Garden centres and gift shops want a small decorative wheelbarrow planter: a one-wheeled barrow in the old farm style that stands on a porch or path and shows off potted plants. Its owner fills it once a season and now and then takes both grips and wheels it a few metres over paving. It then stands full for months in sun, rain and frost.

Pots should slide in from behind without being lifted over a wall, and water must not collect around them. Owners will not repaint or grease it, and scratches in the body should not show another colour. Children play near it, so no sharp point may be exposed, and no hardware may stand proud, least of all beside the wheel. A damaged wheel must be replaceable with hand tools, with the planter box left whole. Shops order in small batches of several colours.

| Item | Target or limit |
|---|---|
| Volume | 300 a year |
| Overall size | at most 1,150 long, 500 wide, 450 mm high |
| Mass, empty | at most 10 kg |
| Payload | 200 N of pots, standing for months |
| Floor for pots | at least 350 mm long and 150 mm wide at its narrowest |
| Floor slope, parked | at most 10° |
| Room under the grips, parked | at least 150 mm |
| Lift on both grips together, payload centred | at most 180 N |
| Push over a 15 mm sill, payload centred | at most 110 N |
| Person leaning on the middle of one grip, barrow full | 200 N, without tipping or damage |
| Sideways push at either foot | 130 N, inward or outward |
| Temperature | −20 to 50 °C |

**Design reasoning**

**What the loads come to**

The barrow is a lever about its axle. With the pots centred, their weight acts 418 mm behind the axle, and the middle of the grips is 818 mm behind it. I estimate the empty barrow at 111 N, acting about 370 mm behind the axle.

- Lift: (200 × 418 + 111 × 370) / 818 = 152 N for both hands.
- Wheel load when lifted: 311 − 152 = 159 N.
- At a 15 mm sill, pushed level at axle height, the force through the wheel rises to 159 × 105/90 = 186 N. I size the wheel for 222 N.

The payload stays on for months, so lasting stresses in any plastic must be low.

**Finding the outline**

Two straight rails run from the axle to the grips. They carry a plank deck, with a box open at the back. The wheel and two legs give three points of support, which do not rock on uneven paving.

| Choice | Option | Result |
|---|---|---|
| Rails, 124 mm apart at the axle | parallel | boards above them leave 105 mm of floor width; fails. Set 170 mm apart they pass, but the hands are then too close together to steady the load |
| | splayed 5° | 144 mm at the narrow end; fails |
| | splayed 11° | 512 mm across the grips; fails |
| | **splayed 9°** | 175 mm floor, 448 mm overall |
| Deck | parallel to the ground | 89 mm under the grips; fails |
| | **rising 8° to the rear** | 191 mm |
| Wheel | 150 mm | 119 N at the sill; fails |
| | 250 mm | 86 N, but raises the axle 20 mm |
| | **210 mm** | 95 N |
| Box walls | three 89 mm boards | about 480 mm high; fails |
| | **two boards** | 393 mm high |
| Body | painted softwood | needs repainting |
| | moulded shell | tooling for only 300 a year |
| | foamed HDPE lumber | about 8.7 kg by estimate, but bends more |
| | **solid HDPE lumber** | coloured through; heavier |

The grips start 723 mm behind the axle. Held there, they need 172 N, so they could not start much nearer.

**Rails and deck under lasting load**

The rails are 32 mm square. Half the payload on one rail, 427 mm along a 630 mm span, gives 100 × 427 × 203/630 = 13,760 N·mm. At a 4.6 mm screw hole the section modulus is 27.4 × 32²/6 = 4,676 mm³, so the stress is 2.9 MPa. The box boards, screwed down through the planks, stiffen the rails further.

A 200 N lean on one grip puts at most 200 × 230 = 46,000 N·mm at the rearmost deck screw, or 10 MPa. That is well below HDPE's short-term yield of about 25 MPa at 20 °C. At 50 °C the yield is much lower, so the rail's strength must also be worked out and tested hot.

Three 22 mm planks lie across the rails. The whole payload on the narrowest, 120 mm wide, gives 200 × 314/4 ÷ (120 × 22²/6) = 1.6 MPa. The deck falls towards the front wall, so two 9.5 mm drains sit just behind it.

**Feet that resist a sideways push**

Each leg is screwed to a rail's inner face, and its top bears under the rear plank. A 64 mm high stretcher joins the legs. An inward push bears on the stretcher's end. An outward push pulls on three pocket screws, the lowest with about 130 × 211 × 52/(20² + 36² + 52²) = 320 N. The leg then sees 130 × 159 ÷ (68 × 19²/6) = 5.1 MPa at the lowest screw.

The feet reach 693 mm behind the axle, so that the empty barrow, too, stands a 200 N lean on the middle of a grip. The lean tips it back with 200 × (818 − 693) = 25,000 N·mm, and its weight holds it with 111 × (693 − 370) = 35,900 N·mm. Sideways, over the wheel and one foot, about 5,000 N·mm stand against 8,000. With the feet ending at 643 mm, roughly 170 N would tip it back. The legs taper in front only, so their tops need to reach just 11 mm beyond the rear plank.

**A box held by its trim**

HDPE takes neither glue nor paint well, so every joint is screwed. Four stakes tie the upper boards to the lower ones. The front pair also hides the screws into the front wall. A 45° brace on each side joins rail and box ahead of the deck.

**An axle with no ends showing**

A through axle with nuts would leave hardware beside the wheel. Instead, a 12.7 mm rod lies in a blind seat in each rail. The right seat grips the rod's knurled end and the left one slips on. The planks and stretcher then hold the rails at their spacing, so the rod cannot escape.

Two flanged acetal bushes run dry on the rod. At 111 N each, the pressure is 111/(12.7 × 12.7) = 0.7 MPa. The wheel has 2 mm of end float. Cooling from 20 to −20 °C closes the seat floors on the rod by about 139 × 0.000094 × 40 = 0.5 mm, and they have 1 mm to spare.

Rim, spokes and hub are bare 304 stainless, because a coated steel wheel would rust where the coat chips and in the hub's bare bore. It costs more than S355 and yields sooner, at about 205 MPa. The rim stays below that: loaded midway between two spokes, and taken as a beam that merely rests on them, it sees 222 × 108/4 ÷ (22.2 × 3.42²/6) = 139 MPa.

**Making 300 a year**

Stock sections need no moulds, and a batch changes colour by changing boards.

| Pieces | Material | Process and what it asks |
|---|---|---|
| Rails | HDPE bar | sawn, routed; skew axle seats drilled in a jig |
| Planks, side boards | HDPE board | sawn, routed, drilled; straight cuts and outside corners |
| Legs, stretcher, front wall | HDPE board | sawn to taper or bevel; jig-drilled |
| Stakes, braces | HDPE strip | sawn to one length each; countersunk |
| Rim | 304 stainless strip, 22.2 × 3.42 mm | laser cut, rolled, butt welded, tumbled so that no edge stays sharp |
| Spokes, hub | 304 stainless rod and tube | sawn; hub faced and bored; welded to the rim in a jig, then pickled, as the welds' heat tint could rust |
| Axle | 304 stainless rod | sawn, chamfered, knurled at one end; paint would wear off |

Bought parts are the two bushes and 40 stainless countersunk screws: eighteen 4.8 × 38, sixteen 4.2 × 50 and six 4.2 × 75 mm.

**Order of assembly**

1. Weld and pickle the wheel, then press in the bushes.
2. Screw a leg to each rail.
3. Build the box: front wall, side boards, then stakes over the corner screws.
4. Press the axle into the right rail, slide on the wheel, and close with the left rail.
5. Fit the stretcher, which sets the splay, then the planks from above, screwed from below.
6. Screw the box down from below, then add the braces.

**Check against the brief**

| Target | Verdict |
|---|---|
| 300 a year, several colours | met: stock sections, no moulds |
| Size | met: 1,022 × 448 × 393 mm |
| Mass | **missed: 11.3 kg** |
| Payload for months | short-term stress met, 2.9 MPa in the rails; creep to be tested |
| Floor | met: about 410 mm long, 175 mm at its narrowest |
| Slope; room under grips | met: 8°; 191 mm |
| Lift | met: 152 N, or 172 N at the grips' front ends |
| Sill | not surely met: with the feet just clear of the ground, 95 N pushed level at axle height, but 104 N pushed level at the grips, before the dry bushes' friction, which must be measured; **missed** with the grips held above about 275 mm, where it exceeds 110 N, so a larger wheel must be worked out |
| Lean on a grip | tipping met: 25 N·m tips it back; 91 N·m holds it when full, 36 N·m when empty. Damage: 10 MPa in the rail is below yield at 20 °C, but not shown to be at 50 °C |
| Push at a foot | leg stress 5.1 MPa; pocket screws to be tested |
| −20 to 50 °C | axle room met in the cold; creep at 50 °C to be tested |
| Loading and drainage | met: open back, two drains |
| Upkeep | met: body coloured through, bushes dry, wheel of bare stainless; life in the sun not shown: the HDPE must be ordered UV-stabilised and its fading tested |
| No points or proud hardware | met: every head lies below the surface, and every tip stops at least 2.7 mm short of the far face |
| Wheel change | met: eleven screws free the left rail with its leg; the box stays whole |

Solid boards are stiffer, but they put the barrow 1.3 kg over its limit. The planks, side boards and front wall, two thirds of the plastic, must be foamed HDPE: 11.3 − 2/3 × (11.3 − 8.7) = 9.6 kg. As the 8.7 kg is an estimate, sample boards must be weighed before the 10 kg limit counts as met, and their creep and screw hold tested. The grips are only 220 mm up, so the user must stoop; whether that will do is still to be asked of the buyer. Raising them to 700 mm would tilt the deck about 46° and throw the pots against the front wall. An empty barrow tips back at roughly 290 N on the middle of a grip, or 160 N at its end. At 9.6 kg that falls to about 240 N and 140 N, and even a small child sitting at the end could fall with it. This hazard stays open: the feet must reach further back, and the buyer has yet to say what load the grips' ends must stand. Parked, only friction at the feet stops it rolling.

To the buyer: the model that follows still has solid boards, the 210 mm wheel and feet that end 693 mm behind the axle. They hold up the barrow's release until foamed boards are weighed, tested and drawn, and a larger wheel and feet further back are worked out and drawn.

design.py (build123d, millimetres) builds the pieces and their assembly, and ends with product, the parts list, where each made piece names the folder of its shop programs. Its other words: bodies: what moves as one, the first standing still; joins: how the copies of a body hold; joints: a tree, each at 0 in the pose drawn; rolls: how it runs on the floor; order: each copy with the way it comes from, and how far; show: about six seconds of the product at work; along: threaded on before the wire is fixed; carries: the load of its use; yearly: how many are made in a year; spec: the ratings, loads, sizes and flows of such a product.

FILE: design.py
"""Decorative wheelbarrow planter: screwed poly lumber on a welded steel wheel."""
from math import cos, radians, sin, sqrt, tan

from build123d import *


LEFT, RIGHT = -1, 1     # as seen from the grips
HANDS = (LEFT, RIGHT)
SPLAY = 9               # each rail against the centre plane
PITCH = 8               # the deck against the ground, parked
SIN, COS, TAN = (f(radians(SPLAY)) for f in (sin, cos, tan))

EDGE_R = 3                      # eased edges
RAIL = 32                       # square bar
PLANK_T = 22
BOARD_T, BOARD_H = 19, 89       # sides; front wall, legs and stretcher are as thick
STRIP_T, STRIP_W = 22, 42       # stakes and braces

# Wheel, of inch stock
INCH = 25.4
RIM_ID, RIM_T, RIM_W = 8 * INCH, 3.42, 7 / 8 * INCH     # 10 gauge strip
WHEEL_R = RIM_ID / 2 + RIM_T
HUB_D, HUB_L, HUB_CHAMFER = 3 / 4 * INCH, 90, 0.4
HUB_WALL = 2.4                                      # 13 gauge tube: its bore stays clear of the axle
SPOKES, SPOKE_D = 6, 5 / 16 * INCH
SPOKE_GAP = 0.18                                    # root gap at each end, for the scatter of saw and hoop
SPOKE_L = sqrt(RIM_ID ** 2 - SPOKE_D ** 2) / 2 - HUB_D / 2 - 2 * SPOKE_GAP
SPOKE_ANGLE = 36                                    # the first spoke against the deck
BUSH_D, BUSH_L = 5 / 8 * INCH, INCH / 2             # standard flanged wheel bush for a 1/2 in axle
BUSH_BORE, BUSH_CHAMFER = 12.95, 0.5                # runs dry
FLANGE_D, FLANGE_T = 7 / 8 * INCH, INCH / 16        # its flange takes the wheel's side thrust
BUSH_SEAT = (15.8, 12)                              # diameter and depth, in each end of the hub: a press fit
SPOT_D, END_FLOAT = 24, 2                           # a face in each rail, square to the axle, for that flange
AXLE_D, AXLE_L, AXLE_CHAMFER = INCH / 2, 138, 1
KNURL_L = 15                                        # on the axle's right end, which it keeps from turning
SEAT_D = {RIGHT: 12.6, LEFT: 12.9}                  # blind seats: one grips the knurl, one slips on
SEAT_ROOM = 0.5                                     # beyond each end of the axle
SPOT_Y = HUB_L / 2 + FLANGE_T + END_FLOAT / 2       # centre plane to a thrust face
SEAT_DEEP = AXLE_L / 2 + SEAT_ROOM - SPOT_Y

# Rails: places along a rail are measured on its centre line, from the axle
RAIL_Y = 62                     # centre plane to that line, at the axle
RAIL_NOSE, RAIL_L = 44, 978
GRIP_L, GRIP_R, GRIP_RUNOUT = 195, 10, 6
GRIP_AT = RAIL_L - RAIL_NOSE - GRIP_L

# Deck
DECK_X = 171                    # axle to the front edge
PLANK_W, SEAM = (184, 184, 120), 1
PLANK_X = [DECK_X + sum(PLANK_W[:i]) + i * SEAM for i in range(3)]
OVERHANG = 52                   # beyond a rail's centre line
# Each plank's screws go in from below, so that a rail and the wheel come off with the box in place
DECK_SCREWS = ((325,), (390,), (564, 606))      # through the rail into the plank
DECK_SCREW_Y = 4                                # outside the centre line, so that a driver clears the leg
BOX_SCREWS = ((235,), (470, 525), ())           # through rail and plank into the side
DRAIN_D, DRAIN_Y = 9.5, 50      # two holes behind the front wall, where rain gathers

# Legs: on the rails' inner faces, their tops under the rear plank
LEG_AT, LEG_W, LEG_TAPER = 600, 76, 5   # tapered in front, so that the feet reach far back
LEG_BLANK = 220
LEG_SCREWS = (15, 59)           # from the front edge

# Stretcher: ties the legs together, close under the rear plank
STRETCHER_X, STRETCHER_H = 635, 64      # axle to its middle; a 1 x 3 board
POCKETS = (20, 36, 52)                  # pocket screws into each leg, below the plank
POCKET_ANGLE, POCKET_GRIP = 20, 23      # in its rear face; from a head to the leg
POCKET_EXIT = -3                        # a screw leaves it so far from the middle of its thickness

# Box: places on a side are measured from its front lower corner
BOX_AT = 183
LOWER_L, UPPER_L = 457, 388
CLIP_L, CLIP_H = 35, 55
STAKE_AT, STAKE_H, STAKE_SCREWS = (52, 330), 168, (50, 129)
WALL_X, WALL_H = 213, 2 * BOARD_H       # axle to the middle of the front wall
WALL_SCREWS = (30, WALL_H - 30)         # through the sides into the front wall
WALL_OFFSET, WALL_SINK = 2, 1           # their heads lie under the front stakes

# Braces, at 45 degrees
BRACE_RUN, BRACE_SINK = 120, 5
BRACE_L = BRACE_RUN * sqrt(2)
BRACE_GRIP = STRIP_W / sqrt(2)                  # along a screw, from the slope to the mitre
BRACE_SCREW = BRACE_RUN - BRACE_GRIP            # from the corner between rail and box

# Stainless screws with 90 degree countersunk heads: diameter, length, pilot hole, clearance hole
STAKE_SCREW = (4.8, 38, 3.5, 5.2)
LEG_SCREW = STAKE_SCREW                 # also in the stretcher's pockets
FRAME_SCREW = (4.2, 50, 3.3, 4.6)
BOX_SCREW = (4.2, 75, 3.3, 4.6)
FLUSH = 0.3                             # a head lies this far below its countersink's rim
PILOT_OVER = 0.8                        # a pilot hole is so much deeper than its screw's bite
DRIVE, DRIVE_DEEP = 2.8, 2              # No. 2 square recess

UP, DOWN = Vector(0, 0, 1), Vector(0, 0, -1)
BARROW = Pos(0, 0, WHEEL_R) * Rot(0, -PITCH, 0)     # on the axle, x along the deck
STRETCHER = BARROW * Pos(STRETCHER_X, 0, RAIL / 2)


def on_rail(hand, u=0, y=0, z=0):
    return BARROW * Pos(0, hand * RAIL_Y, 0) * Rot(0, 0, hand * SPLAY) * Pos(u, hand * y, z)


def on_side(hand, u=0, y=0, z=0):
    return on_rail(hand, BOX_AT + u, y, RAIL / 2 + PLANK_T + z)


def on_leg(hand):
    return on_rail(hand, LEG_AT, -(RAIL + BOARD_T) / 2, RAIL / 2)


def half_width(x, outside):
    """From the centre plane to a line that runs so far outside a rail's centre line."""
    return RAIL_Y + x * TAN + outside / COS


def across(hand):
    """The way of the axle, outward, for a piece that is splayed."""
    return Vector(SIN, hand * COS, 0)


def mouth(point, out, sink=0):
    """Where a hole begins: z points out of it."""
    return Plane(Vector(point) - Vector(out) * sink, z_dir=out).location


def countersunk(screw, mouths):
    """Below a sunk mouth, the countersink is the floor of a counterbore."""
    with Locations(*mouths):
        CounterSinkHole(screw[3] / 2, screw[0] + FLUSH, counter_sink_angle=90)


def pilot_depth(screw, grip):
    return screw[1] - grip + PILOT_OVER


def pilots(screw, mouths, grip):
    with Locations(*mouths):
        Hole(screw[2] / 2, pilot_depth(screw, grip))


def rail_holes(hand):
    return {"brace": [mouth((BOX_AT - BRACE_SCREW, 0, RAIL / 2), UP)],
            "deck": [mouth((u, hand * DECK_SCREW_Y, -RAIL / 2), DOWN) for u in sum(DECK_SCREWS, ())],
            "box": [mouth((u, 0, -RAIL / 2), DOWN) for u in sum(BOX_SCREWS, ())],
            "leg": [mouth((LEG_AT + u, -hand * RAIL / 2, 0), (0, -hand, 0)) for u in LEG_SCREWS],
            "axle": [mouth((0, 0, 0), -across(hand), SPOT_Y - RAIL_Y)]}


def make_rail(hand):
    holes = rail_holes(hand)
    with BuildPart() as runout:     # where the grip's rounding ends
        with BuildSketch(Plane.YZ):
            Rectangle(GRIP_RUNOUT + GRIP_R, GRIP_R, align=(Align.MIN, Align.MAX))
            with Locations((GRIP_RUNOUT + GRIP_R, -GRIP_R)):
                Circle(GRIP_R, mode=Mode.SUBTRACT)
        revolve(axis=Axis.Z, revolution_arc=180)
    corner = Pos(GRIP_AT, -RAIL / 2 - GRIP_RUNOUT, RAIL / 2) * runout.part
    with BuildPart() as rail:
        with BuildSketch(Plane.YZ.offset(-RAIL_NOSE)):
            RectangleRounded(RAIL, RAIL, EDGE_R)
        extrude(amount=RAIL_L - GRIP_L)
        with BuildSketch(Plane.XZ):     # eases the nose, top and bottom
            with Locations((-RAIL_NOSE, 0)):
                RectangleRounded(2 * RAIL_L, RAIL, EDGE_R, align=(Align.MIN, Align.CENTER))
        extrude(amount=RAIL, both=True, mode=Mode.INTERSECT)
        add([Rot(a, 0, 0) * c for a in (0, 180) for c in (corner, corner.mirror(Plane.XZ))], mode=Mode.SUBTRACT)
        with BuildSketch(Plane.YZ.offset(GRIP_AT)):
            RectangleRounded(RAIL, RAIL, GRIP_R)
        extrude(amount=GRIP_L)
        pilots(FRAME_SCREW, holes["brace"], BRACE_GRIP - BRACE_SINK)
        pilots(LEG_SCREW, holes["leg"], BOARD_T)
        countersunk(FRAME_SCREW, holes["deck"])
        countersunk(BOX_SCREW, holes["box"])
        with Locations(*holes["axle"]):
            Cylinder(SPOT_D / 2, RAIL, align=(Align.CENTER, Align.CENTER, Align.MIN), mode=Mode.SUBTRACT)
            Hole(SEAT_D[hand] / 2, SEAT_DEEP)
    return rail.part


def plank_holes(i):
    def over(places, y=0):
        return [mouth((u * COS - y * SIN - PLANK_X[i], h * (RAIL_Y + u * SIN + y * COS), PLANK_T), UP) for h in HANDS for u in places]
    return {"deck": over(DECK_SCREWS[i], DECK_SCREW_Y), "box": over(BOX_SCREWS[i]),
            "drain": [mouth((WALL_X + (BOARD_T + DRAIN_D) / 2 - DECK_X, h * DRAIN_Y, PLANK_T), UP) for h in HANDS]}


def make_plank(i):
    front, rear = (half_width(PLANK_X[i] + x, OVERHANG) for x in (0, PLANK_W[i]))
    holes = plank_holes(i)
    with BuildPart() as plank:
        with BuildSketch():
            Polygon((0, front), (0, -front), (PLANK_W[i], -rear), (PLANK_W[i], rear), align=None)
        extrude(amount=PLANK_T)
        bottom, *_, top = plank.edges().group_by(Axis.Z)
        fillet(top + bottom.filter_by(Axis.Y), EDGE_R)
        with Locations(*holes["deck"]):     # pilots right through: the sides cover them
            Hole(FRAME_SCREW[2] / 2)
        if holes["box"]:
            with Locations(*holes["box"]):
                Hole(BOX_SCREW[3] / 2)
        if i == 0:
            with Locations(*holes["drain"]):
                Hole(DRAIN_D / 2)
    return plank.part


def leg_holes(hand):
    return [mouth((u, -hand * BOARD_T / 2, -RAIL / 2), (0, -hand, 0)) for u in LEG_SCREWS]


def pocket_holes(hand, sink=-POCKET_GRIP):
    """In the stretcher: the heads' seats, or with no sink, where the screws leave its end."""
    y = hand * half_width(STRETCHER_X + POCKET_EXIT, -RAIL / 2 - BOARD_T)
    out = (sin(radians(POCKET_ANGLE)), -hand * cos(radians(POCKET_ANGLE)), 0)
    return [mouth((POCKET_EXIT, y, -z), out, sink) for z in POCKETS]


def pocket_pilots(hand):
    """Where those screws enter a leg."""
    return [on_leg(hand).inverse() * STRETCHER * m for m in pocket_holes(hand, 0)]


def ground(hand):
    """The ground, as a leg sees it."""
    return Plane(on_leg(hand).inverse())


def make_leg(hand):
    with BuildPart() as leg:
        with BuildSketch():
            RectangleRounded(LEG_W, BOARD_T, EDGE_R, align=(Align.MIN, Align.CENTER))
        extrude(amount=-LEG_BLANK)
        split(bisect_by=ground(hand))
        split(bisect_by=Plane((0, 0, 0), z_dir=(1, 0, tan(radians(LEG_TAPER)))))
        countersunk(LEG_SCREW, leg_holes(hand))
        pilots(LEG_SCREW, pocket_pilots(hand), POCKET_GRIP)
    return leg.part


def make_stretcher():
    with BuildPart() as stretcher:
        with BuildSketch():
            Trapezoid(2 * half_width(STRETCHER_X + BOARD_T / 2, -RAIL / 2 - BOARD_T), BOARD_T, 90 - SPLAY, rotation=90)
        extrude(amount=-STRETCHER_H)
        fillet(stretcher.edges().filter_by(Axis.Y), EDGE_R)
        countersunk(LEG_SCREW, pocket_holes(LEFT) + pocket_holes(RIGHT))
    return stretcher.part


def side_holes(hand, tier):
    """Tier 0 is the lower board, 1 the upper."""
    face, foot = hand * BOARD_T / 2, tier * BOARD_H
    wall = (WALL_X + WALL_OFFSET) / COS + BOARD_T / 2 * TAN - BOX_AT
    return {"stake": [mouth((u, face, STAKE_SCREWS[tier] - foot), (0, hand, 0)) for u in STAKE_AT],
            "wall": [mouth((wall, face, WALL_SCREWS[tier] - foot), across(hand), WALL_SINK)],
            "box": [mouth((u - BOX_AT, 0, 0), DOWN) for u in sum(BOX_SCREWS, ())],
            "brace": [mouth((0, 0, BRACE_SCREW - PLANK_T), (-1, 0, 0))]}


def make_side(hand, tier):
    length, holes = (LOWER_L, UPPER_L)[tier], side_holes(hand, tier)
    with BuildPart() as side:
        with BuildSketch(Plane.YZ):
            RectangleRounded(BOARD_T, BOARD_H, EDGE_R, align=(Align.CENTER, Align.MIN))
        extrude(amount=length)
        split(bisect_by=Plane((length - CLIP_L, 0, BOARD_H), z_dir=(-CLIP_H, 0, -CLIP_L)))
        pilots(STAKE_SCREW, holes["stake"], STRIP_T)
        countersunk(FRAME_SCREW, holes["wall"])
        if tier == 0:
            pilots(BOX_SCREW, holes["box"], RAIL + PLANK_T)
            pilots(FRAME_SCREW, holes["brace"], BRACE_GRIP - BRACE_SINK)
    return side.part


def wall_holes():
    y = half_width(WALL_X + WALL_OFFSET, -BOARD_T / 2)
    return [mouth((WALL_OFFSET, h * y, z), (0, h, 0)) for h in HANDS for z in WALL_SCREWS]


def make_front_wall():
    with BuildPart() as wall:
        with BuildSketch():
            Trapezoid(2 * half_width(WALL_X + BOARD_T / 2, -BOARD_T / 2), BOARD_T, 90 - SPLAY, rotation=90)
        extrude(amount=WALL_H)
        fillet(wall.edges().filter_by(Axis.Y), EDGE_R)
        pilots(FRAME_SCREW, wall_holes(), BOARD_T - WALL_SINK)
    return wall.part


def stake_holes():
    return [mouth((0, STRIP_T, z), (0, 1, 0)) for z in STAKE_SCREWS]


def make_stake():
    with BuildPart() as stake:
        with BuildSketch():
            RectangleRounded(STRIP_W, STRIP_T, EDGE_R, align=(Align.CENTER, Align.MIN))
        extrude(amount=STAKE_H)
        with BuildSketch(Plane.YZ):     # eases the top outer edge
            with Locations((STRIP_T, STAKE_H)):
                RectangleRounded(2 * STRIP_T, 2 * STAKE_H, EDGE_R, align=Align.MAX)
        extrude(amount=STRIP_W, both=True, mode=Mode.INTERSECT)
        countersunk(STAKE_SCREW, stake_holes())
    return stake.part


def brace_holes():
    """Each is square to its mitre: the foot's, then the head's."""
    return [mouth((e * (BRACE_L / 2 - STRIP_W), 0, 0), Vector(-e, 0, 1).normalized(), BRACE_SINK) for e in (-1, 1)]


def make_brace():
    with BuildPart() as brace:
        with BuildSketch(Plane.YZ):
            RectangleRounded(STRIP_T, STRIP_W, EDGE_R, align=(Align.CENTER, Align.MAX))
        extrude(amount=BRACE_L / 2, both=True)
        for e in (-1, 1):
            split(bisect_by=Plane((e * BRACE_L / 2, 0, 0), z_dir=(-e, 0, 1)))
        countersunk(FRAME_SCREW, brace_holes())
    return brace.part


def make_rim():
    with BuildPart() as rim:    # a rolled hoop; its butt weld is ground flush
        with BuildSketch():
            Circle(WHEEL_R)
            Circle(RIM_ID / 2, mode=Mode.SUBTRACT)
        extrude(amount=RIM_W / 2, both=True)
    return rim.part


def make_spoke():
    with BuildPart() as spoke:
        with BuildSketch(Plane.YZ):
            Circle(SPOKE_D / 2)
        extrude(amount=SPOKE_L)
    return spoke.part


HUB_ENDS = [mouth(end * HUB_L / 2, end) for end in (UP, DOWN)]


def make_hub():
    with BuildPart() as hub:
        Cylinder(HUB_D / 2, HUB_L)
        Hole(HUB_D / 2 - HUB_WALL)
        with Locations(*HUB_ENDS):
            Hole(BUSH_SEAT[0] / 2, BUSH_SEAT[1])
        first, *_, last = hub.edges().filter_by(GeomType.CIRCLE).group_by(Axis.Z)
        chamfer(first + last, HUB_CHAMFER)
    return hub.part


def make_bush():
    with BuildPart() as bush:
        with BuildSketch():
            Circle(BUSH_D / 2)
        extrude(amount=FLANGE_T - BUSH_L)
        chamfer(bush.edges().sort_by(Axis.Z)[0], BUSH_CHAMFER)
        with BuildSketch():
            Circle(FLANGE_D / 2)
        extrude(amount=FLANGE_T)
        Hole(BUSH_BORE / 2)
    return bush.part


def make_axle():
    with BuildPart() as axle:   # the knurl on its -z end is drawn plain
        Cylinder(AXLE_D / 2, AXLE_L)
        chamfer(axle.edges().filter_by(GeomType.CIRCLE), AXLE_CHAMFER)
    return axle.part


def make_screw(size):
    d, length = size[:2]
    with BuildPart() as screw:
        with BuildSketch(Plane.XZ):
            Polygon((0, 0), (0, -length), (0.15, -length), (d / 2, 1.2 * d - length), (d / 2, -d / 2), (d, 0), align=None)
        revolve(axis=Axis.Z)
        Box(DRIVE, DRIVE, 2 * DRIVE_DEEP, mode=Mode.SUBTRACT)
    return screw.part


WHEEL = BARROW * Rot(90, 0, 0) * Rot(0, 0, SPOKE_ANGLE)
PLANKS = [BARROW * Pos(x, 0, RAIL / 2) for x in PLANK_X]
STAKES = [on_side(h, u, BOARD_T / 2) * Rot(0, 0, 90 - 90 * h) for h in HANDS for u in STAKE_AT]
BRACES = [on_rail(h, BOX_AT - BRACE_RUN / 2, 0, (RAIL + BRACE_RUN) / 2) * Rot(0, -45, 0) for h in HANDS]

if __name__ == "__main__":
    spoke, bush, stake, brace = make_spoke(), make_bush(), make_stake(), make_brace()
    stake_screw, leg_screw, frame_screw, box_screw = map(make_screw, (STAKE_SCREW, LEG_SCREW, FRAME_SCREW, BOX_SCREW))
    seated = Pos(0, 0, -FLUSH)
    assembly = Compound(children=[
        on_rail(LEFT) * make_rail(LEFT),  # Left rail-1
        on_rail(RIGHT) * make_rail(RIGHT),  # Right rail-1
        on_leg(LEFT) * make_leg(LEFT),  # Left leg-1
        on_leg(RIGHT) * make_leg(RIGHT),  # Right leg-1
        STRETCHER * make_stretcher(),  # Stretcher-1
        PLANKS[0] * make_plank(0),  # Front plank-1
        PLANKS[1] * make_plank(1),  # Middle plank-1
        PLANKS[2] * make_plank(2),  # Rear plank-1
        on_side(LEFT) * make_side(LEFT, 0),  # Left lower board-1
        on_side(RIGHT) * make_side(RIGHT, 0),  # Right lower board-1
        on_side(LEFT, z=BOARD_H) * make_side(LEFT, 1),  # Left upper board-1
        on_side(RIGHT, z=BOARD_H) * make_side(RIGHT, 1),  # Right upper board-1
        BARROW * Pos(WALL_X, 0, RAIL / 2 + PLANK_T) * make_front_wall(),  # Front wall-1
        *[place * stake for place in STAKES],  # Stake
        *[place * brace for place in BRACES],  # Brace
        WHEEL * make_axle(),  # Axle-1
        WHEEL * make_hub(),  # Hub-1
        *[WHEEL * end * bush for end in HUB_ENDS],  # Bush
        WHEEL * make_rim(),  # Rim-1
        *[WHEEL * place * spoke for place in PolarLocations(HUB_D / 2 + SPOKE_GAP, SPOKES)],  # Spoke
        *[place * m * seated * stake_screw for place in STAKES for m in stake_holes()],  # Stake screw
        *[on_leg(h) * m * seated * leg_screw for h in HANDS for m in leg_holes(h)],  # Leg screw
        *[STRETCHER * m * seated * leg_screw for h in HANDS for m in pocket_holes(h)],  # Leg screw
        *[on_rail(h) * m * seated * frame_screw for h in HANDS for m in rail_holes(h)["deck"]],  # Frame screw
        *[on_side(h, z=t * BOARD_H) * side_holes(h, t)["wall"][0] * seated * frame_screw for h in HANDS for t in (0, 1)],  # Frame screw
        *[place * m * seated * frame_screw for place in BRACES for m in brace_holes()],  # Frame screw
        *[on_rail(h) * m * seated * box_screw for h in HANDS for m in rail_holes(h)["box"]],  # Box screw
    ])


def way(place, *local):
    return list((place * Pos(*local)).position - place.position)


def copies(name, first, count=1):
    return [f"{name}-{first + i}" for i in range(count)]


def made(name, material, finish):
    return {"folder": name.lower().replace(" ", "_"), "material": material, "finish": finish}


def bought(screw):
    return {"bought": f"WOOD {screw[0]}x{screw[1]}", "material": "stainless steel 304", "finish": "stainless steel"}


WHITE = ["Left rail", "Right rail", "Left leg", "Right leg", "Stretcher", "Front plank", "Middle plank", "Rear plank", "Stake", "Brace"]
RED = ["Left lower board", "Right lower board", "Left upper board", "Right upper board", "Front wall"]
NAME = {LEFT: "Left", RIGHT: "Right"}
SPOKE_COPIES = copies("Spoke", 1, SPOKES)
NORMAL = way(BARROW, 0, 0, 1)
PAYLOAD, WHEEL_LOAD = 200, 222      # newtons: the pots, and the wheel's rating of 50 lb
HAND, SIDE_PUSH = 200, 130          # newtons: leaning on a grip, and at a foot as the loaded barrow tips

product = {
    "name": "Decorative wheelbarrow planter",
    "yearly": 300,
    "pieces": {**{n: made(n, "HDPE", "#eef0f4 plastic") for n in WHITE},
               **{n: made(n, "HDPE", "#c21f2d plastic") for n in RED},
               **{n: made(n, "stainless steel 304", "stainless steel") for n in ("Spoke", "Hub")},     # the wheel is pickled and left bare
               "Rim": made("Rim", "stainless steel 304", "stainless steel"),     # annealed, so the welds don't soften it
               "Bush": {"bought": "flanged plain bush 12.95 x 15.88 x 12.7, flange 22.2, acetal", "material": "acetal (POM)",
                        "finish": "black plastic", "grams": 1.6},
               "Axle": made("Axle", "stainless steel 304", "stainless steel"),
               "Stake screw": bought(STAKE_SCREW), "Leg screw": bought(LEG_SCREW),
               "Frame screw": bought(FRAME_SCREW), "Box screw": bought(BOX_SCREW)},
    "bodies": {"frame": ["Left rail-1"], "wheel": ["Hub-1", "Rim-1", *SPOKE_COPIES, "Bush-1", "Bush-2"]},
    "joins": [*[[s, end, "weld"] for s in SPOKE_COPIES for end in ("Hub-1", "Rim-1")],    # MIG fillets, their beads not drawn
              ["Bush-1", "Hub-1", "press"], ["Bush-2", "Hub-1", "press"],     # after pickling
              ["Axle-1", "Right rail-1", "press"]],     # knurled; the other end is shut in by the left rail
    "joints": [{"name": "wheel", "type": "hinge", "on": "frame", "moves": "wheel", "at": [0, 0, WHEEL_R], "axis": [0, 1, 0]}],
    "rolls": {"along": [-1, 0, 0], "wheels": [["wheel", "Rim-1"]]},

    "order": [
        {"group": "wheel", "steps": [{"put": ["Hub-1", "Rim-1"]},        # a jig centres the hub in the closed hoop
                                     {"put": SPOKE_COPIES, "from": [0, -1, 0], "travel": HUB_L},
                                     *[{"put": [f"Bush-{i + 1}"], "from": [0, h, 0], "travel": 20} for i, h in enumerate(HANDS)]]},
        *[{"group": NAME[h], "steps": [{"put": [f"{NAME[h]} rail-1"]},
                                       {"put": [f"{NAME[h]} leg-1"], "from": way(on_rail(h), 0, -h, 0), "travel": 30},
                                       {"put": copies("Leg screw", 1 + 2 * i, 2), "from": way(on_rail(h), 0, -h, 0), "travel": 50}]}
          for i, h in enumerate(HANDS)],
        {"group": "box", "steps": [{"put": ["Front wall-1"]}] + [
            step for i, h in enumerate(HANDS) for step in (
                {"put": [f"{NAME[h]} lower board-1"], "from": [0, h, 0], "travel": 30},
                {"put": [f"{NAME[h]} upper board-1"], "from": [0, h, 0], "travel": 30},
                {"put": copies("Frame screw", 9 + 2 * i, 2), "from": [0, h, 0], "travel": 50},
                {"put": copies("Stake", 1 + 2 * i, 2), "from": way(on_rail(h), 0, h, 0), "travel": 30},
                {"put": copies("Stake screw", 1 + 4 * i, 4), "from": way(on_rail(h), 0, h, 0), "travel": 50})]},
        {"put": ["@Right"]},
        {"put": ["Axle-1"], "from": [0, -1, 0], "travel": 30},
        {"put": ["@wheel"], "from": [0, -1, 0], "travel": AXLE_L},     # over the axle's plain end
        {"put": ["@Left"], "from": [0, -1, 0], "travel": 60},
        {"put": ["Stretcher-1"], "from": NORMAL, "travel": 80},        # it sets the splay
        *[{"put": copies("Leg screw", 5 + 3 * i, 3), "from": way(STRETCHER * pocket_holes(h)[0], 0, 0, 1), "travel": 90} for i, h in enumerate(HANDS)],
        {"put": ["Front plank-1", "Middle plank-1", "Rear plank-1"], "from": NORMAL, "travel": 40},
        {"put": copies("Frame screw", 1, 8), "from": way(BARROW, 0, 0, -1), "travel": 60},
        {"put": ["@box"], "from": NORMAL, "travel": 80},
        {"put": copies("Box screw", 1, 6), "from": way(BARROW, 0, 0, -1), "travel": 80},
        {"put": copies("Brace", 1, 2), "from": way(BARROW, -0.5, 0, 1), "travel": 80},
        {"put": ["Frame screw-13", "Frame screw-15"], "from": NORMAL, "travel": 60},
        *[{"put": copies("Frame screw", 14 + 2 * i), "from": way(on_rail(h), -1, 0, 0), "travel": 60} for i, h in enumerate(HANDS)]],
    "show": [{"move": {"roll": 660}, "seconds": 3}, {"move": {"roll": 0}, "seconds": 3}],
    "carries": [{"on": ["Front plank-1", "Middle plank-1", "Rear plank-1"], "newtons": PAYLOAD}],
    "spec": {"use": "outdoor", "loads": [
        {"on": "Rim-1", "newtons": WHEEL_LOAD, "way": [0, 0, 1], "at": [0, 0, 0]},
        {"on": "Left rail-1", "newtons": HAND, "way": [0, 0, -1], "at": list(on_rail(LEFT, GRIP_AT + GRIP_L / 2).position)},
        *[{"on": f"{NAME[h]} leg-1", "newtons": SIDE_PUSH, "way": [0, 1, 0],       # inward on one foot, outward on the other
           "at": [*list((on_leg(h) * Pos(LEG_W, 0, 0)).position)[:2], 0]} for h in HANDS]]},
}
